**Hand-over: waste cap for liquid chromatographs**

The customer runs liquid chromatographs in several labs and collects the solvent waste in canisters. Today the lines hang in open necks, and the rooms smell of solvent. They want a safety waste cap with ports, about 2,000 a year.

**Lines**
- Four capillaries at once, in any mix of 1.6, 2.3 and 3.2 mm outside diameter, finger-tightened to 0.2 N m.
- Three drain hoses of 5 to 10 mm bore, pushed on by hand with up to 40 N. Each drain needs 2.5 mm clear.
- All lines come from above. Any port not in use must be closed with what is in the box.

**Neighbours**
- Canister neck S90: 90 mm outside, 84 core, pitch 6.
- Some benches have S60 canisters: 60 outside, 54 core, pitch 6, mouth bore 46 to 48. One cap must serve both.
- Their exhaust filter, GL14 thread (14 x 2.5). Displaced air may leave only there, through at least 8 mm clear. The opening must also close for storage.
- Their funnel, M30 x 3.5, used now and then.

**Use**
- Canisters are changed often, by one person without tools. The lines must stay connected and must not twist. No closure may need more than 5 N m.
- Waste is water, methanol, ethanol, acetonitrile and dilute acid, at 0 to 80 °C.
- No working pressure. Leak test at 50 mbar.
- It comes apart for rinsing.

**Limits**
- Within a 125 mm circle around the neck and 120 mm high, lines and filter not counted.
- 600 g at most, with everything in the box.

**Our side:** the usual set-up for a maker of lab fittings. We have moulding presses, lathes, mills, printers and a toolroom. Suppliers cover castings, pressings, sheet, extrusions, rubber, springs and welded work.

---

## What the brief comes down to

Seven lines, one air outlet and one funnel opening must share a neck whose bore may be only 46 mm. The part that holds the lines must stand still while the closure turns. The loads are small:

- **Leak test:** 50 mbar over a 49.5 mm seal lifts with 0.005 MPa × 1,924 mm² = 10 N.
- **Closing by hand:** this sets the real seal load.
- **Hose:** 40 N along the barb.
- **Capillary:** 0.2 N m on a small hollow screw.

## Keeping the lines still on two neck sizes

| Option | Result |
|---|---|
| One-piece S90 cap | Two turns of thread twist all seven lines twice. Out. |
| Free nut straight on S90 | The holder needs a journal of about 80 mm instead of 50, 2.6 times the section, and S60 canisters need a step-up collar. Out. |
| Free S60 nut, plus an S90-to-S60 adapter | Serves both necks, with a small holder. Chosen. |

On an S60 canister the adapter is left off. On S90 it moves to the next canister, or the lab keeps a second one.

## Nine openings over a 46 mm neck

Vertical ports do not work. The plug in the funnel opening has a head of 20.1 mm radius and the neck bore has 23, which leaves 2.9 mm for eight drillings. Level ports would not drain.

So the manifold is a cone. Its eight ports stand square to it, 35° above level, and fall into one 24.5 mm bore. A spigot reaches 9.5 mm into the neck, so liquid drops clear of the sealing rim. Air rises up the same bore to the GL14 port, whose narrowest bore is 11.3 mm. The four capillary ports are 36° apart, which leaves about 11 mm between heads for fingers.

The tightest web beside a thread, about 1.5 mm, lies between the end of the M30 thread and the vent thread. The centre plug ends 1 mm above the vent opening, so it never covers it.

## A nut that turns but cannot fall off

The manifold is 63 mm across above the nut, so the nut must go on from below, over a 50 mm journal. A collar above lifts the manifold when the nut is undone. Below, a split thrust ring springs into a groove. The nut's 30° cone presses it down and inward, so load keeps it seated. End play is 0.8 mm.

I take 2.5 N m as the closing torque and 0.08 as friction, a low value that gives the highest clamp load:

- Clamp: 2,500 / (28.5 × 0.114 + 25.7 × 0.08 / cos 30°) ≈ 445 N.
- Seal land, 47 to 49.5 mm: 445 / 190 mm² = 2.3 MPa.
- Ring on its groove, 47.8 to 50 mm: 445 / 169 mm² = 2.6 MPa.
- S60 canister with a 48 mm mouth: 445 / 115 mm² = 3.9 MPa.

I keep lasting stress on these faces under 5 MPa because PTFE creeps. The manifold's foot seals directly on the neck's rim, and the nut's skirt stays 3 mm off the adapter, so nothing else can take the clamp load.

## Gripping three sizes of capillary

A separate ferrule would double the small parts. A one-piece fitting with a 40° nose does it alone: the matching seat closes its tip on the tube. The port thread is 1/4-28 for all sizes, and only the bore and the tip around it change. Four fittings of each size cover any mix.

The 3.2 mm tube is the worst case. Its fitting has 0.45 mm of wall at the tip. At the thread root (5.24 outside, 3.38 inside), 0.2 N m gives 200 × 2.62 / 61 = 8.6 MPa in shear, about where PFA yields. So fittings and capillary plugs are moulded in PP, which yields at about 30 / √3 = 17 MPa in shear at room temperature. Its stiffer nose may grip less.

## Hoses that come from above

A parallel thread with a shoulder stops where it likes. NPT 1/8 seals while it is turned to aim the tip, so the connector uses that, 1.5 mm past hand-tight. A 31° bend brings the barbs to 66° above level. Barbs of 6.7, 8.6 and 11.5 mm cover the hoses.

The 40 N push bends the thread at the port's mouth: 40 × 17.8 × sin 31° = 366 N mm, or about 6 MPa. PP yields at about 30 MPa at room temperature and about 12 at 80 °C.

## Materials and processes at 2,000 caps a year

A stainless adapter of about 90 cm³ would weigh 710 g and break the mass limit alone. PTFE takes all the solvents and seals on itself, but cannot be melt-moulded. It suits the pieces whose threads and sealing faces would otherwise need complicated moulds for 2,000 a year.

| Piece | Count | Material | Process | What it asks of the shape |
|---|---|---|---|---|
| Adapter | 1 | PTFE | turned, flats milled | thread reliefs |
| Gasket | 1 | PTFE, expanded | cut from sheet | 1.5 mm stock |
| Nut | 1 | PP-GF30 | moulded, collapsible core | draft, pockets open upward |
| Thrust ring | 1 | PP | moulded | split, lead-in |
| Manifold | 1 | PTFE | turned; vent port bored on the lathe, the other ports milled | ports square to the cone |
| Centre plug | 1 | PTFE | turned, hexagon milled | thread run-out |
| Hose connector | 3 | PP | moulded | two straight cores meeting in the bend |
| Fittings, three bores | 4 each | PP | moulded | one tool, changeable core pins and nose bushes |
| Capillary plug | 4 | PP | same tool | blind bore |
| Hose plug | 3 | PTFE | turned, square milled | head within the thread's diameter |
| Vent plug | 1 | PTFE | turned, head serrated | O-ring groove |

Fittings and capillary plugs make 32,000 mouldings a year, which justifies their tool.

**Bought:** one FFKM O-ring, 8 x 2, for the vent plug. In the 11.3 mm bore the ring is squeezed 17.5%.

## Order of assembly

1. Slip the nut over the journal, and push the thrust ring up from below until it springs in.
2. Screw in the connectors and aim them upward, then fit four fittings and the centre plug.
3. Bow the gasket past the adapter's thread into its groove.
4. Screw the nut onto the adapter.
5. Fit the O-ring to the vent plug, and pack it with the spare fittings and plugs.

## Check against the brief

| Target | Verdict |
|---|---|
| S90 and S60 necks | Threads met: 2 turns in the socket, 2.6 in the nut. Seals to be tested on the customer's canisters |
| Four capillaries, any mix | Met in number, four fittings of each size; grip and seal to be tested |
| Fittings at 0.2 N m | Strength met in PP at room temperature: 8.6 MPa on the 3.2 mm size is half of yield, where PFA would have no margin. At 80 °C PP keeps about 40% of its yield, some 7 MPa in shear, so a fitting of any size tightened hot would fail (the smaller ones see 7.2 to 7.5 MPa): all need a larger thread or a stronger plastic, or the customer must agree to tighten cold. To be tested at both |
| Hoses of 5 to 10 mm, 40 N | Connector's strength met, about 6 MPa against a yield of 12 at 80 °C; the port's PTFE thread and the hose's grip to be tested |
| Drain 2.5 mm clear | Met, 3.05 at the bend |
| Air 8 mm clear, GL14 | Bore met, 11.3; seal to be tested with the customer's filter |
| M30 funnel | Met, 12.5 mm of thread |
| Every port can be closed | Met for the lines and the funnel. Missed for the vent: its plug closes it, but is safe only with a relief valve |
| Lines from above | Met: capillaries enter 35° above level, hoses about 66° with tips aimed up |
| Lines do not twist | Missed: the nut drags the manifold while it is tightened or loosened, and one person changing a canister has no hand left to steady it |
| Comes apart for rinsing | Met: adapter, plugs, fittings and connectors all unscrew; the nut stays on the manifold unless the thrust ring is sprung out |
| 5 N m at most | To be tested: nut 2.5, adapter on its gasket about 4 |
| 50 mbar | To be tested |
| Solvents, 0 to 80 °C | Materials suit; to be tested by soaking |
| 125 mm circle, 120 mm high | Met with tips aimed up: about 112 and 107 |
| 600 g | Met by estimate: adapter 200, manifold 140, centre plug 55, rest 55, so about 450 g |
| 2,000 a year | Not shown: 14,000 turned PTFE pieces a year, whose lathe and mill hours have to be worked out |

**Limits and open points:**

- The nut drags the manifold with about 1 N m while the rim holds it with 0.9, so a hand must steady it. With one hand on the nut and the other on the empty canister none is left, so foot and thrust ring must be reworked until the rim holds more than the nut drags.
- PTFE creeps. The nut needs retightening, and the capillary seats bed in at first. How often, and how far the clamp load falls at 80 °C, must be measured before release, as must the wear of the adapter's thread under the glass-filled nut.
- The cone seats do not take flat-bottom 1/4-28 fittings.
- A sideways pull of about 26 N at a hose tip can turn its connector (0.4 N m over 15 mm), and so loosen it. This stays open: the connector needs a lock on its hexagon, which isn't drawn yet.
- The core for the connector's tip is a loose pin, drawn by hand.
- The vent plug is for storage only. Fitted in use, it would shut the canister's only air outlet and could burst the canister, so it needs a relief valve, and a bore to suit. The valve must open well below what the canister bears, a figure that the customer has to give, but above the 50 mbar leak test and the 89 + 30 ≈ 120 mbar that methanol vapour and air gain in store from 20 to 30 °C. What escapes there bypasses the filter.

**Not yet in the model that follows:**

- Vent plug: still solid, with no relief valve. Holds up release.
- Manifold's hold: unchanged. Holds up release.
- Hose connectors: no lock on the hexagon yet. Holds up release.
- Capillary fittings and plugs: thread and plastic unchanged. Holds up release unless the customer agrees to tighten cold.

design.py (build123d, millimetres) builds the pieces and their assembly, and ends with product, the parts list, where each made piece names the folder of its shop programs. Its other words: bodies: what moves as one, the first standing still; joins: how the copies of a body hold; joints: a tree, each at 0 in the pose drawn; after: joints that move first; holds_by: the pair that keeps a setting, or hand, or load; flexible: thin and springy; stops: copies that meet at the end of a range; order: each copy with the way it comes from, and how far; show: about six seconds of the product at work; comes_out: pulls right out; beside: lies by the product; yearly: how many are made in a year; spec: the ratings, loads, sizes and flows of such a product.

FILE: design.py
"""Safety waste cap: a ported PTFE manifold in a freely turning S60 nut, on an S90 adapter."""

from math import hypot, radians, tan

from build123d import *


# Threads, as (major diameter, pitch)
S90, S90_CORE = (90.5, 6), 84.9  # socket for a canister neck of 90 over a core of 84
S60, S60_CORE = (60, 6), 54  # the adapter's neck, and the nut
BUTTRESS_FLANKS, BUTTRESS_ROOT = (10, 40), 1.4  # S90 and S60: loaded and free flank in degrees, and the groove's floor
M30, M30_BORE = (30, 3.5), 26.5  # funnel port
GL14, GL14_CORE, GL14_BORE = (14, 2.5), 12.3, 12.5  # DIN 168 thread of the exhaust filter port, with the plug's core and the port's crests
GL14_FLANKS, GL14_ROOT = 60, 0.8  # its groove is flat-floored, and takes the standard's round ridge inside it
NPT, NPT_TAPER, NPT_DEPTH = (10.29, 0.941), 1 / 16, 0.7  # 1/8 NPT: port and male have the same taper, and this diameter at the port's mouth
UNF = (6.35, 0.907)  # 1/4-28 UNF

# Adapter
ADAPTER_AF, ADAPTER_H, ADAPTER_CORNER, ADAPTER_CHAMFER = 100, 24, 4, 4.5
ADAPTER_FACE_D = 99
ADAPTER_D = ADAPTER_FACE_D + 2 * ADAPTER_CHAMFER
SOCKET_H, SOCKET_RELIEF_D, SOCKET_RELIEF_W = 19, 90.7, 6.5
NECK_H, NECK_BORE, NECK_RELIEF_D, NECK_RELIEF_W, LEAD_IN = 21.5, 46, 53.4, 4.6, 1.5

# Gasket, captive in a groove under the socket's roof
GASKET_D, GASKET_BORE, GASKET_H = 91.8, 72, 1.5
GASKET_GROOVE_D, GASKET_GROOVE_W = 92, 2

# Nut
NUT_D, NUT_H, NUT_DRAFT = 69, 26.8, 1.5
NUT_FLAT_D, NUT_SLOPE = 53, 9
NUT_DEPTH, NUT_HOLE, NUT_MOUTH_D, NUT_MOUTH_H = 23, 50.5, 62, 1.5
NUT_THREAD_TOP, NUT_ROOF_D = 17, 58
RIB_ROUND, POCKET_ROUND = 0.4, 0.8
# Grip pockets, each twice: bearing, depth, height of the foot, ramp, step in the shoulder, rows of (height, width in degrees)
POCKETS = [(29, 2, 3.2, 3.2, 0.5, [(0, 40), (28, 45.5)]),
           (-29, 2, 3.2, 3.2, 1.2, [(0, 26), (22, 32.5), (24.6, 43), (28, 45.5)]),
           (90, 2.5, 16, 5, 0, [(0, 45), (28, 55)])]  # the long pairs are 0.5 shallower, for a wall over the thread

# Thrust ring: split, and sprung into the manifold's groove. The nut's cone keeps it there, and clamps the manifold through it
RING_D, RING_BORE, RING_H, RING_GAP = 52.4, 47.8, 2.5, 2
RING_CONE, RING_LEAD_H, RING_PLAY = 30, 1.5, 0.2

# Manifold, with heights from the underside of the nut's flange
TOP_Z, TOP_D, TOP_ROUND = 36.5, 40.2, 0.6
CONE_Z, CONE_D, CONE_ANGLE = 26, 42.2, 35
RIM_Z, RIM_ROUND = 9, 2
COLLAR_D, COLLAR_Z, COLLAR_TOP, COLLAR_ROUND = 52, 4.6, 7.5, 0.5
JOURNAL_D, FOOT_Z = 50, -4.5  # the nut turns on the journal, whose foot seals on the neck's rim
SPIGOT_D, SPIGOT_H = NECK_BORE - 0.5, 14
BORE_D, FUNNEL_DEPTH, FUNNEL_RELIEF_W, FUNNEL_MOUTH_D, FUNNEL_MOUTH_H = 24.5, 15.5, 2.7, 30.2, 3
PORT_Z = 18.5
VENT_AT, FITTINGS_AT, HOSES_AT = -46, (-12, 24, 60, 96), (135.5, 178.5, 221.5)  # bearings from the front
PORT_DEPTH, PORT_CHAMFER = 22, 0.2  # each mouth is countersunk to just beyond its thread
# The vent's thread runs down to a cone that seats a GL14 rim and leads an O-ring into the smaller bore behind it
VENT_DEPTH, VENT_RELIEF_W, VENT_SEAT_D, VENT_CONE = 8.5, 2, 11.3, 30
HOSE_THREAD_H, HOSE_DRILL = 9.5, 8.9
FITTING_DRILL, FITTING_THREAD_H = 5.5, 9
SEAT_DEPTH, SEAT_ANGLE, PASSAGE_D = 12.8, 20, 3.5

# Centre plug
PLUG_AF, PLUG_D, PLUG_HEAD_H, PLUG_CHAMFER = 36, 40.2, 11.3, 2.1
PLUG_SHANK_H, PLUG_PILOT_D, PLUG_RUN_OUT = 20, BORE_D - 0.5, 2.7
PLUG_THREAD_H = FUNNEL_DEPTH - 0.5

# Hose connector
PIPE_THREAD_H, HEX_AF, HEX_H = 10, 8, 10
PIPE_GAUGE, PIPE_ENGAGED = 4.9, 6.4  # hand-tight, and as fitted: 0.09 tight over its whole length
TUBE_D, BEND_R, BEND, BARB_BLEND, TIP_ROUND = 7.2, 15, 31, 0.8, 0.3
# Barbs, 5 to 11.5 across, as (diameter, distance from the bend)
BARBS = [(11.5, 0), (8.6, 7.5), (7, 7.5), (7, 9.7), (8.6, 9.7), (5.9, 16.2), (5.9, 19.3), (6.7, 19.3), (5, 24.3), (5, 25.3)]
INLET_D, INLET_END_D, KNEE_D, OUTLET_D = 3.6, 3.05, 3.6, 5  # both bores narrow toward the bend

# Capillary fittings and plug, with heights from the tip
TUBES, TUBE_PLAY = (1.6, 2.3, 3.2), 0.04
NOSE_H, GRIP_H, TIP_D = 6, 3, 3.2
NOSE_D, TIP_WALL = 5.1, 0.45
FITTING_SHANK_H, FITTING_NECK_D, FITTING_NECK_H = 7.5, 5.4, 1
HEAD_D, HEAD_H, HEAD_DRAFT = 7, 6, 1
FLUTE_R, FLUTE_DEPTH, FLUTE_H, SHORT_FLUTE_H = 3, 0.55, 5, 1.5
ENTRY_D, ENTRY_CHAMFER = 3.6, 0.3
SHANK_PLAY, ENTRY_H, PLUG_FLOOR = 0.2, 3.5, 2.5  # the bore is narrow from the neck down
HEAD_Z = NOSE_H + FITTING_SHANK_H + FITTING_NECK_H
FITTING_H = HEAD_Z + HEAD_H

# Hose plug
SQUARE_AF, SQUARE_H = 8, 13

# Vent plug, with heights from the tip
VENT_NOSE_D, VENT_NOSE_H, GROOVE_Z, GROOVE_W = 9.6, 1.5, 3.7, 2.5
LAND_D = VENT_SEAT_D - 0.2
VENT_CONE_Z, VENT_NECK_Z, KNOB_Z = GROOVE_Z + GROOVE_W, 18, 21
VENT_NECK_D = GL14_CORE - 0.1
KNOB_D, KNOB_H, SERRATIONS, SERRATION_D, SERRATION_DEPTH = 20, 5, 48, 1, 0.35
O_RING_BORE, O_RING_CORD = 8, 2  # squeezed 18% in the vent port

EDGE = 0.5

RIM_TOP = ADAPTER_H + NECK_H
SHOULDER = RIM_TOP - FOOT_Z


def slope(degrees):
    return tan(radians(degrees))


def cone_r(z):
    return CONE_D / 2 + (CONE_Z - z) * slope(CONE_ANGLE)


def port(bearing):
    """The mouth of a port on the manifold: z points out, square to the cone, and x up the slope."""
    return Rot(0, 0, bearing + 90) * Pos(-cone_r(PORT_Z), 0, PORT_Z) * Rot(0, CONE_ANGLE - 90, 0)


def seat_depth(d):
    """How far below a fitting port's mouth its seat has that diameter."""
    return SEAT_DEPTH - (d - PASSAGE_D) / 2 / slope(SEAT_ANGLE)


def tip_d(tube):
    return max(TIP_D, tube + TUBE_PLAY + 2 * TIP_WALL)


def pipe_d(z):
    """The pipe thread's major diameter, so far outside the port's mouth."""
    return NPT[0] + z * NPT_TAPER


def pipe_thread():
    """The male pipe thread from its tip."""
    start, end = (pipe_d(z - PIPE_GAUGE) for z in (EDGE, PIPE_THREAD_H))
    return [(start - 2 * EDGE, 0), (start, EDGE), (end, PIPE_THREAD_H)]


def thrust_z(d):
    """The height of the cone on which the nut presses the thrust ring."""
    return (RING_D - d) / 2 * slope(RING_CONE)


def vent_cone_h(d):
    """The length of the vent's cone, from the thread's core down to that diameter."""
    return (GL14_CORE - d) / 2 / slope(VENT_CONE)


LEG = BEND_R * slope(BEND / 2)  # the connector's origin is its knee, where the axes of thread and barbs meet
PIPE_TIP, BARB_BASE = Pos(0, 0, -LEG - HEX_H - PIPE_THREAD_H), Rot(0, BEND, 0) * Pos(0, 0, LEG)
RING_GROOVE_Z = thrust_z(NUT_HOLE) + RING_PLAY
VENT_THREAD_Z = VENT_CONE_Z + vent_cone_h(LAND_D)


def section(*points):
    """Half a section about z, from (diameter, height) corners."""
    with BuildSketch(Plane.XZ) as sketch:
        Polygon(*[(d / 2, z) for d, z in points], align=None)
    return sketch.sketch


def turned(*points):
    with BuildPart() as body:
        revolve(section(*points), Axis.Z)
    return body.part


def ring_edges(body, *circles):
    """The circular edges at these (diameter, height) places."""
    return [e for e in body.edges().filter_by(GeomType.CIRCLE) for d, z in circles if abs(2 * e.radius - d) + abs(e.arc_center.Z - z) < 0.01]


def make_adapter():
    with BuildPart() as adapter:
        with BuildSketch() as octagon:
            RegularPolygon(ADAPTER_AF / 2, 8, major_radius=False)
            fillet(octagon.vertices(), ADAPTER_CORNER)
        extrude(amount=ADAPTER_H)
        add(turned((0, 0), (ADAPTER_FACE_D, 0), (ADAPTER_D, ADAPTER_CHAMFER), (ADAPTER_D, ADAPTER_H - ADAPTER_CHAMFER),
                   (ADAPTER_FACE_D, ADAPTER_H), (0, ADAPTER_H)), mode=Mode.INTERSECT)
        # S60 neck
        add(turned((0, ADAPTER_H), (NECK_RELIEF_D, ADAPTER_H), (NECK_RELIEF_D, ADAPTER_H + NECK_RELIEF_W), (S60[0], ADAPTER_H + NECK_RELIEF_W),
                   (S60[0], RIM_TOP - LEAD_IN), (S60_CORE, RIM_TOP), (0, RIM_TOP)))
        # S90 socket, the gasket's groove and the bore
        add(turned((0, 0), (S90[0] + 2 * EDGE, 0), (S90[0], EDGE), (S90[0], SOCKET_H - SOCKET_RELIEF_W), (SOCKET_RELIEF_D, SOCKET_H - SOCKET_RELIEF_W),
                   (SOCKET_RELIEF_D, SOCKET_H - GASKET_GROOVE_W), (GASKET_GROOVE_D, SOCKET_H - GASKET_GROOVE_W), (GASKET_GROOVE_D, SOCKET_H),
                   (NECK_BORE, SOCKET_H), (NECK_BORE, RIM_TOP), (0, RIM_TOP)), mode=Mode.SUBTRACT)
        chamfer(ring_edges(adapter, (NECK_BORE, SOCKET_H), (NECK_BORE, RIM_TOP)), EDGE)
    return adapter.part


def make_gasket():
    with BuildPart() as gasket:
        with BuildSketch():
            Circle(GASKET_D / 2)
            Circle(GASKET_BORE / 2, mode=Mode.SUBTRACT)
        extrude(amount=GASKET_H)
    return gasket.part


def nut_d(z):
    return NUT_D - 2 * z * slope(NUT_DRAFT)


def shoulder_z(d):
    return NUT_H - (d - NUT_FLAT_D) / 2 * slope(NUT_SLOPE)


def grip_pocket(depth, foot, ramp, step, rows):
    """A pocket between two ribs, toward -y: a ramp, a drafted floor, and a step in the shoulder that runs out toward the hole."""
    floor_d, out_d, top = nut_d(NUT_H) - 2 * depth, nut_d(foot) + 2 * depth, NUT_H + 1
    inner = [(NUT_FLAT_D, NUT_H), (floor_d, shoulder_z(floor_d) - step)] if step else [(floor_d, NUT_H)]
    with BuildPart() as pocket:
        for z, width in rows:
            with BuildSketch(Plane.XY.offset(z)):
                Polygon((0, 0), (-NUT_D * slope(width / 2), -NUT_D), (NUT_D * slope(width / 2), -NUT_D), align=None)
        loft(ruled=True)
        add(turned(*inner, (nut_d(foot + ramp) - 2 * depth, foot + ramp), (out_d, foot - ramp), (out_d, top), (inner[0][0], top)), mode=Mode.INTERSECT)
    return pocket.part


def pocket_corners(nut):
    """The inside corners along the sides and the foot of each pocket's floor."""
    return [e for e in nut.edges() if e.length > 4.5 and 1 < e.center().Z < NUT_DEPTH + 1
            and all(S60[0] + 1 < 2 * hypot(v.X, v.Y) < nut_d(v.Z) - 3 for v in e.vertices())]


def nut_inside():
    """The lead-in, the S60 thread and its run-out, and the cone and hole of the flange."""
    return [(NUT_MOUTH_D, 0), (S60[0], NUT_MOUTH_H), (S60[0], NUT_THREAD_TOP), (NUT_ROOF_D, NUT_DEPTH), (RING_D, NUT_DEPTH),
            (NUT_HOLE, NUT_DEPTH + thrust_z(NUT_HOLE)), (NUT_HOLE - 0.1, NUT_H)]


def make_nut():
    edge_d = nut_d(shoulder_z(nut_d(NUT_H)))
    with BuildPart() as nut:
        add(turned((0, 0), (0, NUT_H), (NUT_FLAT_D, NUT_H), (edge_d, shoulder_z(edge_d)), (NUT_D, 0)))
        for bearing, *sizes in POCKETS:
            with PolarLocations(0, 2, bearing):
                add(grip_pocket(*sizes), mode=Mode.SUBTRACT)
        fillet(pocket_corners(nut), POCKET_ROUND)
        ribs = max(nut.faces().filter_by(GeomType.CONE), key=lambda face: face.bounding_box().size.X)
        fillet(ribs.edges().filter_by(GeomType.BSPLINE) + ring_edges(nut, (edge_d, shoulder_z(edge_d))), RIB_ROUND)
        add(turned((0, 0), *nut_inside(), (0, NUT_H)), mode=Mode.SUBTRACT)
        fillet(ring_edges(nut, (NUT_ROOF_D, NUT_DEPTH)), POCKET_ROUND)
    return nut.part


def make_thrust_ring():
    top = thrust_z(NUT_HOLE)
    with BuildPart() as ring:
        add(turned((RING_BORE, -RING_H), (RING_D, -RING_H), (RING_D, 0), (NUT_HOLE, top), (JOURNAL_D - EDGE, top), (RING_BORE, top - RING_LEAD_H)))
        with Locations((RING_D / 2, 0)):
            Box(RING_D / 2, RING_GAP, 4 * RING_H, mode=Mode.SUBTRACT)
    return ring.part


def port_hole(d, *below):
    """A port from its countersunk mouth, with a thread of that diameter, down into the central bore."""
    return turned((0, 1), (d + 2 * PORT_CHAMFER + 2, 1), (d, -PORT_CHAMFER), *below, (below[-1][0], -PORT_DEPTH), (0, -PORT_DEPTH))


def make_manifold():
    rim_d, funnel_z = 2 * cone_r(RIM_Z), TOP_Z - FUNNEL_DEPTH
    with BuildPart() as manifold:
        add(turned((BORE_D, -SPIGOT_H), (SPIGOT_D, -SPIGOT_H), (SPIGOT_D, FOOT_Z), (JOURNAL_D, FOOT_Z), (JOURNAL_D, -RING_H), (RING_BORE, -RING_H),
                   (RING_BORE, RING_GROOVE_Z), (JOURNAL_D, RING_GROOVE_Z), (JOURNAL_D, COLLAR_Z), (COLLAR_D, COLLAR_Z), (COLLAR_D, COLLAR_TOP),
                   (rim_d, RIM_Z), (CONE_D, CONE_Z), (TOP_D, TOP_Z), (FUNNEL_MOUTH_D, TOP_Z), (FUNNEL_MOUTH_D, TOP_Z - FUNNEL_MOUTH_H),
                   (M30[0], TOP_Z - FUNNEL_MOUTH_H), (M30[0], funnel_z), (BORE_D, funnel_z)))
        fillet(ring_edges(manifold, (rim_d, RIM_Z)), RIM_ROUND)
        fillet(ring_edges(manifold, (COLLAR_D, COLLAR_Z)), COLLAR_ROUND)
        fillet(ring_edges(manifold, (TOP_D, TOP_Z)), TOP_ROUND)
        chamfer(ring_edges(manifold, (FUNNEL_MOUTH_D, TOP_Z), (SPIGOT_D, -SPIGOT_H)), EDGE)
        chamfer(ring_edges(manifold, (JOURNAL_D, FOOT_Z)), EDGE / 2)
        with Locations(port(VENT_AT)):
            add(port_hole(GL14[0], (GL14[0], -VENT_DEPTH), (GL14_CORE, -VENT_DEPTH),
                          (VENT_SEAT_D, -VENT_DEPTH - vent_cone_h(VENT_SEAT_D))), mode=Mode.SUBTRACT)
        with Locations(*map(port, HOSES_AT)):
            add(port_hole(NPT[0], (pipe_d(-HOSE_THREAD_H), -HOSE_THREAD_H), (HOSE_DRILL, -HOSE_THREAD_H)), mode=Mode.SUBTRACT)
        with Locations(*map(port, FITTINGS_AT)):
            add(port_hole(UNF[0], (UNF[0], -FITTING_THREAD_H), (FITTING_DRILL, -FITTING_THREAD_H), (FITTING_DRILL, -seat_depth(FITTING_DRILL)),
                          (PASSAGE_D, -SEAT_DEPTH)), mode=Mode.SUBTRACT)
    return manifold.part


def make_centre_plug():
    with BuildPart() as plug:
        add(turned((0, 0), (PLUG_D, 0), (PLUG_D, PLUG_HEAD_H - PLUG_CHAMFER), (PLUG_D - 2 * PLUG_CHAMFER, PLUG_HEAD_H), (0, PLUG_HEAD_H)))
        with BuildSketch():
            RegularPolygon(PLUG_AF / 2, 6, major_radius=False, rotation=30)
        extrude(amount=PLUG_HEAD_H, mode=Mode.INTERSECT)
        add(turned((0, 0), (M30[0], 0), (M30[0], 1 - PLUG_THREAD_H), (M30_BORE - 0.5, -PLUG_THREAD_H), (PLUG_PILOT_D, -PLUG_THREAD_H),
                   (PLUG_PILOT_D, -PLUG_SHANK_H), (0, -PLUG_SHANK_H)))
        chamfer(ring_edges(plug, (PLUG_PILOT_D, -PLUG_SHANK_H)), EDGE)
    return plug.part


def connector_cores():
    """The bore: two straight cores that narrow from the thread and from the tip. They meet in the bend, square to the tip's."""
    lower = turned((0, PIPE_TIP.position.Z), (OUTLET_D, PIPE_TIP.position.Z), (KNEE_D, 2), (0, 2))
    upper = BARB_BASE * turned((0, -LEG), (INLET_END_D, -LEG), (INLET_D, BARBS[-1][1]), (0, BARBS[-1][1]))
    return lower.split(Plane(Rot(0, BEND, 0)), Keep.BOTTOM), upper


def make_hose_connector():
    with BuildPart() as connector:
        add(PIPE_TIP * turned((0, 0), *pipe_thread(), (0, PIPE_THREAD_H)))
        with BuildSketch(Plane.XY.offset(-LEG)):
            RegularPolygon(HEX_AF / 2, 6, major_radius=False)
        extrude(amount=-HEX_H)
        with BuildSketch(Plane.XY.offset(-LEG)):
            Circle(TUBE_D / 2)
        revolve(axis=Axis((BEND_R, 0, -LEG), (0, 1, 0)), revolution_arc=BEND)
        with Locations(BARB_BASE):
            add(turned((0, 0), *BARBS, (0, BARBS[-1][1])))
        fillet(connector.edges().filter_by(GeomType.CIRCLE).sort_by(Axis.Z)[-1], TIP_ROUND)
        fillet(connector.faces().filter_by(GeomType.TORUS).sort_by(SortBy.AREA)[-1].edges().sort_by(Axis.Z)[-1], BARB_BLEND)
        add(connector_cores(), mode=Mode.SUBTRACT)
    return connector.part


def make_fitting(tube):
    """A one-piece fitting for a capillary of that diameter; 0 gives the blind plug."""
    tip, top_d = tip_d(tube), HEAD_D - 2 * HEAD_H * slope(HEAD_DRAFT)
    thread_top = NOSE_H + FITTING_SHANK_H
    with BuildPart() as fitting:
        add(turned((0, 0), (tip, 0), (NOSE_D, (NOSE_D - tip) / 2 / slope(SEAT_ANGLE)), (NOSE_D + 0.1, NOSE_H),
                   (UNF[0], NOSE_H + EDGE), (UNF[0], thread_top - EDGE), (FITTING_NECK_D, thread_top), (FITTING_NECK_D, HEAD_Z - EDGE / 2),
                   (HEAD_D, HEAD_Z + EDGE / 2), (top_d, FITTING_H), (0, FITTING_H)))
        chamfer(ring_edges(fitting, (top_d, FITTING_H)), EDGE / 2)
        for bearing, length in [(0, SHORT_FLUTE_H), (60, FLUTE_H), (120, FLUTE_H)]:
            with PolarLocations(top_d / 2 + FLUTE_R - FLUTE_DEPTH, 2, bearing):
                add(turned((0, FITTING_H), (2 * FLUTE_R, FITTING_H), (2 * FLUTE_R - length * slope(2 * HEAD_DRAFT), FITTING_H - length + 1),
                           (2 * FLUTE_R - 2, FITTING_H - length), (0, FITTING_H - length)), mode=Mode.SUBTRACT)
        add(fitting_core(tube), mode=Mode.SUBTRACT)
    return fitting.part


def fitting_core(tube):
    """The bore: a funnel in the head, narrow through neck and thread, and close to the tube in the nose."""
    bore = (tube or TUBES[1]) + TUBE_PLAY
    end = [(0, 0), (bore, 0), (bore, GRIP_H)] if tube else [(0, PLUG_FLOOR), (bore, PLUG_FLOOR)]
    return turned(*end, (bore + SHANK_PLAY, FITTING_H - ENTRY_H), (ENTRY_D, FITTING_H - ENTRY_H / 2), (ENTRY_D + 0.05, FITTING_H - ENTRY_CHAMFER),
                  (ENTRY_D + 2 * ENTRY_CHAMFER, FITTING_H), (0, FITTING_H))


def make_green_fitting():
    return make_fitting(TUBES[0])


def make_purple_fitting():
    return make_fitting(TUBES[1])


def make_blue_fitting():
    return make_fitting(TUBES[2])


def make_capillary_plug():
    return make_fitting(0)


def make_hose_plug():
    head = (pipe_thread()[-1][0], PIPE_THREAD_H + SQUARE_H)
    with BuildPart() as plug:
        add(turned((0, 0), *pipe_thread(), head, (0, head[1])))
        chamfer(ring_edges(plug, head), EDGE)
        with BuildSketch(Plane.XY.offset(PIPE_THREAD_H)):
            Circle(NPT[0])
            Rectangle(SQUARE_AF, SQUARE_AF, mode=Mode.SUBTRACT)
        extrude(amount=SQUARE_H, mode=Mode.SUBTRACT)
    return plug.part


def serrations():
    return PolarLocations((KNOB_D + SERRATION_D) / 2 - SERRATION_DEPTH, SERRATIONS)


def gl14_groove():
    """One turn of the groove of a GL14 neck."""
    mouth = GL14_ROOT + 2 * slope(GL14_FLANKS / 2)
    with BuildPart() as groove:
        with BuildLine():
            Helix(GL14[1], GL14[1], GL14_CORE / 2)
        add(section((GL14_CORE, -GL14_ROOT / 2), (GL14_CORE + 2, -mouth / 2), (GL14_CORE + 2, mouth / 2), (GL14_CORE, GL14_ROOT / 2)))
        sweep(is_frenet=True)
    return groove.part


def make_vent_plug():
    top = KNOB_Z + KNOB_H
    with BuildPart() as plug:
        add(turned((0, 0), (VENT_NOSE_D, 0), (VENT_NOSE_D, VENT_NOSE_H), (LAND_D, VENT_NOSE_H), (LAND_D, GROOVE_Z), (O_RING_BORE, GROOVE_Z),
                   (O_RING_BORE, VENT_CONE_Z), (LAND_D, VENT_CONE_Z), (GL14_CORE, VENT_THREAD_Z), (GL14[0], VENT_THREAD_Z + 1), (GL14[0], VENT_NECK_Z),
                   (VENT_NECK_D, VENT_NECK_Z), (VENT_NECK_D, KNOB_Z), (KNOB_D, KNOB_Z), (KNOB_D, top), (0, top)))
        chamfer(ring_edges(plug, (VENT_NOSE_D, 0), (KNOB_D, KNOB_Z), (KNOB_D, top)), EDGE)
        chamfer(ring_edges(plug, (LAND_D, VENT_NOSE_H)), EDGE / 2)
        for k in range(5):
            add(Pos(0, 0, VENT_CONE_Z + k * GL14[1]) * gl14_groove(), mode=Mode.SUBTRACT)
        with BuildSketch(Plane.XY.offset(KNOB_Z)):
            with serrations():
                Circle(SERRATION_D / 2)
        extrude(amount=KNOB_H, mode=Mode.SUBTRACT)
    return plug.part


def make_o_ring():
    with BuildPart() as ring:
        Torus((O_RING_BORE + O_RING_CORD) / 2, O_RING_CORD / 2)
    return ring.part


NUT_TURNED, PLUG_TURNED, HOSES_TURNED = 4, 12.5, (0, 6, 18)
VENT_PLUG_LYING = Pos(0, 0, 5.03) * Rot(0, 77.3, 0)
MANIFOLD_AT = Pos(0, 0, SHOULDER)
FITTED = {"Blue fitting-1": TUBES[2], "Green fitting-1": TUBES[0], "Purple fitting-1": TUBES[1], "Blue fitting-2": TUBES[2]}
FITTINGS = {name: MANIFOLD_AT * port(bearing) * Pos(0, 0, -seat_depth(tip_d(tube))) for bearing, (name, tube) in zip(FITTINGS_AT, FITTED.items())}
CONNECTORS = {f"Hose connector-{k}": MANIFOLD_AT * port(bearing) * Pos(0, 0, -PIPE_ENGAGED) * Rot(0, 0, aim) * PIPE_TIP.inverse()
              for k, (bearing, aim) in enumerate(zip(HOSES_AT, HOSES_TURNED), 1)}


def spare(column, row, height=0):
    """A place for the kit's loose parts, behind the cap; with a height, the part stands on its head."""
    return Pos(-32 + 12 * column, 62 + 11 * row, height) * Rot(180 * bool(height), 0, 0)


if __name__ == "__main__":
    green, purple, blue, clear = make_green_fitting(), make_purple_fitting(), make_blue_fitting(), make_capillary_plug()
    connector, hose_plug = make_hose_connector(), make_hose_plug()
    vent_plug_at = spare(0.7, 4.8) * VENT_PLUG_LYING
    assembly = Compound(children=[
        Location() * make_adapter(),  # Adapter-1
        Pos(0, 0, SOCKET_H - GASKET_H) * make_gasket(),  # Gasket-1
        Pos(0, 0, SHOULDER - NUT_DEPTH) * Rot(0, 0, NUT_TURNED) * make_nut(),  # Nut-1
        MANIFOLD_AT * make_thrust_ring(),  # Thrust ring-1
        MANIFOLD_AT * make_manifold(),  # Manifold-1
        Pos(0, 0, SHOULDER + TOP_Z) * Rot(0, 0, PLUG_TURNED) * make_centre_plug(),  # Centre plug-1
        *[place * connector for place in CONNECTORS.values()],  # Hose connector
        FITTINGS["Blue fitting-1"] * blue,  # Blue fitting-1
        FITTINGS["Green fitting-1"] * green,  # Green fitting-1
        FITTINGS["Purple fitting-1"] * purple,  # Purple fitting-1
        FITTINGS["Blue fitting-2"] * blue,  # Blue fitting-2
        *[spare(k, 0, FITTING_H) * green for k in range(3)],  # Green fitting
        *[spare(k, 1, FITTING_H) * purple for k in range(3)],  # Purple fitting
        *[spare(3, k, FITTING_H) * blue for k in range(2)],  # Blue fitting
        *[spare(k, 2, FITTING_H) * clear for k in range(4)],  # Capillary plug
        *[spare(k, 3.2) * hose_plug for k in range(3)],  # Hose plug
        vent_plug_at * make_vent_plug(),  # Vent plug-1
        vent_plug_at * Pos(0, 0, GROOVE_Z + GROOVE_W / 2) * make_o_ring(),  # O-ring-1
    ])


def point(place, z=0, x=0):
    return list((place * Pos(x, 0, z)).position)


def way(place):
    return list(Plane(place).z_dir)


def thread(size, male, z0, z1, place=Location()):
    return {"male": male, "d": size[0], "pitch": size[1], "from": point(place, z0), "to": point(place, z1)}


def piece(folder, material, finish, *threads):
    return {"folder": folder, "material": material, "finish": finish, "threads": list(threads)}


def turn(size, length):
    """The degrees that a thread turns over that length."""
    return round(360 * length / size[1])


def screw_joint(name, place, size, length):
    """A part that screws out of the manifold over that length of thread."""
    return {"name": name, "type": "screw", "on": "manifold", "moves": name, "at": point(place), "axis": way(place), "pitch": size[1],
            "range": [0, turn(size, length)], "comes_out": True}


WHITE, BLUE = "white plastic", "#0f4c75 plastic"
NUT_THREAD = thread(S60, False, NUT_MOUTH_H, NUT_THREAD_TOP)
CONNECTOR_THREAD = thread(NPT, True, 0, PIPE_THREAD_H, PIPE_TIP)
FITTING_THREAD = thread(UNF, True, NOSE_H, NOSE_H + FITTING_SHANK_H)
PLUG_ENGAGED = PLUG_THREAD_H - FUNNEL_MOUTH_H
FITTING_ENGAGED = {name: seat_depth(tip_d(tube)) - NOSE_H for name, tube in FITTED.items()}
NUT_TURN, PLUG_TURN = turn(S60, NECK_H - NECK_RELIEF_W), turn(M30, PLUG_ENGAGED)
PIPE_TURN, FITTING_TURN = turn(NPT, PIPE_ENGAGED), turn(UNF, FITTING_ENGAGED["Green fitting-1"])
PLUG_AT = MANIFOLD_AT * Pos(0, 0, TOP_Z)
NUT_GRIP = [NUT_D / 2, 0, SHOULDER - NUT_DEPTH / 2]
BARB = CONNECTORS["Hose connector-1"] * BARB_BASE
SPARES = [f"{name}-{k}" for name, first, last in [("Green fitting", 2, 4), ("Purple fitting", 2, 4), ("Blue fitting", 3, 4), ("Capillary plug", 1, 4),
                                                   ("Hose plug", 1, 3)] for k in range(first, last + 1)]

product = {
    "name": "Safety waste cap with ports, S90",
    "yearly": 2000,
    "pieces": {
        "Adapter": piece("adapter", "PTFE", WHITE, thread(S90, False, 0, SOCKET_H - SOCKET_RELIEF_W), thread(S60, True, ADAPTER_H + NECK_RELIEF_W, RIM_TOP)),
        "Gasket": piece("gasket", "PTFE", WHITE) | {"flexible": True},  # soft, expanded PTFE sheet
        "Nut": piece("nut", "PP-GF30", BLUE, NUT_THREAD),
        "Thrust ring": piece("thrust_ring", "PP", WHITE),
        "Manifold": piece("manifold", "PTFE", WHITE, thread(M30, False, TOP_Z - FUNNEL_DEPTH, TOP_Z - FUNNEL_MOUTH_H),
                          thread(GL14, False, 0, -VENT_DEPTH, port(VENT_AT)),
                          *[thread(NPT, False, 0, -HOSE_THREAD_H, port(bearing)) for bearing in HOSES_AT],
                          *[thread(UNF, False, 0, -FITTING_THREAD_H, port(bearing)) for bearing in FITTINGS_AT]),
        "Centre plug": piece("centre_plug", "PTFE", WHITE, thread(M30, True, -PLUG_THREAD_H, -PLUG_RUN_OUT)),
        "Hose connector": piece("hose_connector", "PP", BLUE, CONNECTOR_THREAD),
        "Green fitting": piece("green_fitting", "PP", "#14702f plastic", FITTING_THREAD),
        "Purple fitting": piece("purple_fitting", "PP", "#6b2a73 plastic", FITTING_THREAD),
        "Blue fitting": piece("blue_fitting", "PP", BLUE, FITTING_THREAD),
        "Capillary plug": piece("capillary_plug", "PP", "clear", FITTING_THREAD),
        "Hose plug": piece("hose_plug", "PTFE", WHITE, thread(NPT, True, 0, PIPE_THREAD_H)),
        "Vent plug": piece("vent_plug", "PTFE", WHITE, thread(GL14, True, VENT_THREAD_Z, VENT_NECK_Z)),
        "O-ring": {"bought": f"ORING {O_RING_BORE}x{O_RING_CORD}", "material": "rubber FFKM", "finish": "black rubber"},
    },
    "bodies": {"adapter": ["Adapter-1", "Gasket-1"], "nut": ["Nut-1"], "manifold": ["Manifold-1", "Thrust ring-1"], "centre plug": ["Centre plug-1"],
               **{name.lower(): [name] for name in FITTINGS | CONNECTORS}},
    "joins": [["Thrust ring-1", "Manifold-1", "snap"], ["Gasket-1", "Adapter-1", "snap"]],  # the gasket is bowed past the thread, and springs into its groove
    "joints": [
        {"name": "nut", "type": "screw", "on": "adapter", "moves": "nut", "at": [0, 0, RIM_TOP], "axis": [0, 0, 1], "pitch": S60[1], "range": [0, NUT_TURN], "comes_out": True},
        {"name": "swivel", "type": "hinge", "on": "nut", "moves": "manifold", "at": [0, 0, SHOULDER], "axis": [0, 0, 1], "after": {"nut": 30},
         "holds_by": ["Thrust ring-1", "Nut-1"]},  # it also has 0.8 of end play, which the nut takes up before it lifts the manifold
        screw_joint("centre plug", PLUG_AT, M30, PLUG_ENGAGED),
        *[screw_joint(name.lower(), place, UNF, FITTING_ENGAGED[name]) for name, place in FITTINGS.items()],
        # A pipe thread has no stop: it goes up to a turn further to aim the tip
        *[screw_joint(name.lower(), place, NPT, PIPE_ENGAGED) | {"holds_by": [name, "Manifold-1"]} for name, place in CONNECTORS.items()],
    ],
    "stops": [{"joint": "nut", "at": 0, "between": ["Manifold-1", "Adapter-1"]},
              {"joint": "centre plug", "at": 0, "between": ["Centre plug-1", "Manifold-1"]},
              *[{"joint": name.lower(), "at": 0, "between": [name, "Manifold-1"]} for name in FITTINGS]],
    "order": [
        {"put": ["Adapter-1"]},
        {"put": ["Gasket-1"], "from": [0, 0, -1], "travel": 25},
        {"group": "cap", "steps": [
            {"put": ["Manifold-1"]},
            {"put": ["Nut-1"], "from": [0, 0, -1], "travel": 25},
            {"put": ["Thrust ring-1"], "from": [0, 0, -1], "travel": 40},
            *[{"put": [name], "from": way(place), "travel": 20} for name, place in (CONNECTORS | FITTINGS).items()],
            {"put": ["Centre plug-1"], "from": [0, 0, 1], "travel": 45}]},
        {"put": ["@cap"], "from": [0, 0, 1], "travel": 30},
        {"group": "vent plug", "steps": [{"put": ["Vent plug-1"]}, {"put": ["O-ring-1"], "from": [-v for v in way(VENT_PLUG_LYING)], "travel": 10}]},
        {"put": ["@vent plug"], "from": [0, 0, 1], "travel": 30},
        {"put": SPARES, "from": [0, 0, 1], "travel": 30},
    ],
    "beside": SPARES + ["Vent plug-1", "O-ring-1"],
    "show": [{"move": {"nut": 900, "swivel": -900}, "seconds": 1.8}, {"move": {"nut": 0, "swivel": 0}, "seconds": 1.6},
             {"move": {"centre plug": PLUG_TURN, **{name.lower(): 1800 for name in FITTINGS}}, "seconds": 1.5},
             {"move": {"centre plug": 0, **{name.lower(): 0 for name in FITTINGS}}, "seconds": 1.3}],
    "spec": {
        "mates": [["Adapter-1", "S90"], ["Manifold-1", "GL14 cap"], ["Manifold-1", "M30x3.5"], ["Manifold-1", "NPT 1/8"],
                  ["Vent plug-1", "GL14 neck"]],
        "wetted": ["Manifold-1", "Centre plug-1", "Adapter-1", "Gasket-1", "Vent plug-1", "O-ring-1", *FITTINGS, *CONNECTORS, *SPARES],
        "meets": ["water", "ethanol", "methanol", "acetonitrile"], "range_c": [0, 80], "bar": 0.05,
        "loads": [{"joint": "nut", "newton_metres": 2.5}, {"joint": "green fitting-1", "newton_metres": 0.2},
                  {"on": "Hose connector-1", "newtons": 40, "way": [-v for v in way(BARB)], "at": point(BARB, BARBS[-1][1])}],
        "flows": [{"of": "solvent waste", "bar": 0, "in": point(BARB, BARBS[-1][1] - 1), "out": [0, 0, SOCKET_H], "bore": 3},
                  {"of": "solvent waste", "bar": 0, "in": point(FITTINGS["Green fitting-1"], FITTING_H - 1), "out": [0, 0, SOCKET_H], "bore": 1.5},
                  {"of": "air", "bar": 0, "in": [0, 0, SOCKET_H], "out": point(MANIFOLD_AT * port(VENT_AT), -2), "bore": 8}],
        "acts": [
            {"act": "screw adapter on canister", "mate": "S90 canister neck", "grip": "Adapter-1", "at": [ADAPTER_AF / 2, 0, ADAPTER_H / 2],
             "by": ["the canister's rim squeezing the gasket"], "curve": [[0, 50], [720, 150], [740, 1700], [760, 4000]], "source": "usual values"},
            {"act": "screw in and aim a hose connector", "joint": "hose connector-1", "from": PIPE_TURN, "to": 0, "grip": "Hose connector-1", "hold": "Manifold-1",
             "at": point(CONNECTORS["Hose connector-1"], -LEG - HEX_H / 2, HEX_AF / 2), "by": [["Hose connector-1", "Manifold-1"], "pipe thread wedging"],
             "curve": [[PIPE_TURN, 10], [turn(NPT, PIPE_ENGAGED - PIPE_GAUGE), 20], [0, 420]], "source": "worked"},
            {"act": "screw cap", "joint": "nut", "from": NUT_TURN, "to": 0, "grip": "Nut-1", "at": NUT_GRIP, "hold": "Adapter-1",
             "by": [["Nut-1", "Adapter-1"], ["Manifold-1", "Adapter-1"]], "curve": [[NUT_TURN, 30], [20, 50], [8, 800], [0, 2500]], "source": "usual values"},
            {"act": "fitting nut", "joint": "green fitting-1", "from": FITTING_TURN, "to": 0, "grip": "Green fitting-1", "hold": "Manifold-1",
             "at": point(FITTINGS["Green fitting-1"], HEAD_Z + HEAD_H / 2, HEAD_D / 2), "by": [["Green fitting-1", "Manifold-1"]],
             "curve": [[FITTING_TURN, 5], [120, 10], [45, 80], [0, 200]], "source": "usual values"},
            {"act": "hose on barb", "mate": "hose of 7 bore", "grip": "Hose connector-1", "at": point(BARB, BARBS[1][1]), "hold": "Manifold-1",
             "by": ["hose stretching over the barb"], "curve": [[0, 0], [12, 3], [16, 30], [18, 40]], "source": "usual values"},
            {"act": "screw in exhaust filter", "mate": "GL14 exhaust filter", "grip": "Manifold-1", "at": point(MANIFOLD_AT * port(VENT_AT), 0, GL14[0] / 2),
             "by": ["the filter's O-ring in its seat, then its rim on the cone"], "curve": [[0, 10], [700, 15], [850, 120], [1020, 150], [1060, 500]], "source": "usual values"},
            {"act": "undo centre plug for a funnel", "joint": "centre plug", "from": 0, "to": PLUG_TURN, "grip": "Centre plug-1", "hold": "Manifold-1",
             "at": point(PLUG_AT, PLUG_HEAD_H / 2, PLUG_AF / 2), "by": [["Centre plug-1", "Manifold-1"]], "curve": [[0, 1000], [15, 30], [PLUG_TURN, 15]], "source": "usual values"},
            {"act": "undo nut to change the canister", "joint": "nut", "from": 0, "to": NUT_TURN, "grip": "Nut-1", "at": NUT_GRIP, "hold": "Adapter-1",
             "by": [["Nut-1", "Adapter-1"], ["Manifold-1", "Adapter-1"]], "curve": [[0, 1300], [10, 400], [25, 50], [NUT_TURN, 30]], "source": "usual values"},
            {"act": "swivel the ports", "joint": "swivel", "from": 0, "to": 180, "grip": "Manifold-1", "at": point(MANIFOLD_AT, CONE_Z + 5, TOP_D / 2),
             "hold": "Nut-1", "by": [["Manifold-1", "Adapter-1"], "friction under its weight"], "curve": [[0, 10], [180, 8]], "source": "worked"},
        ],
    },
}
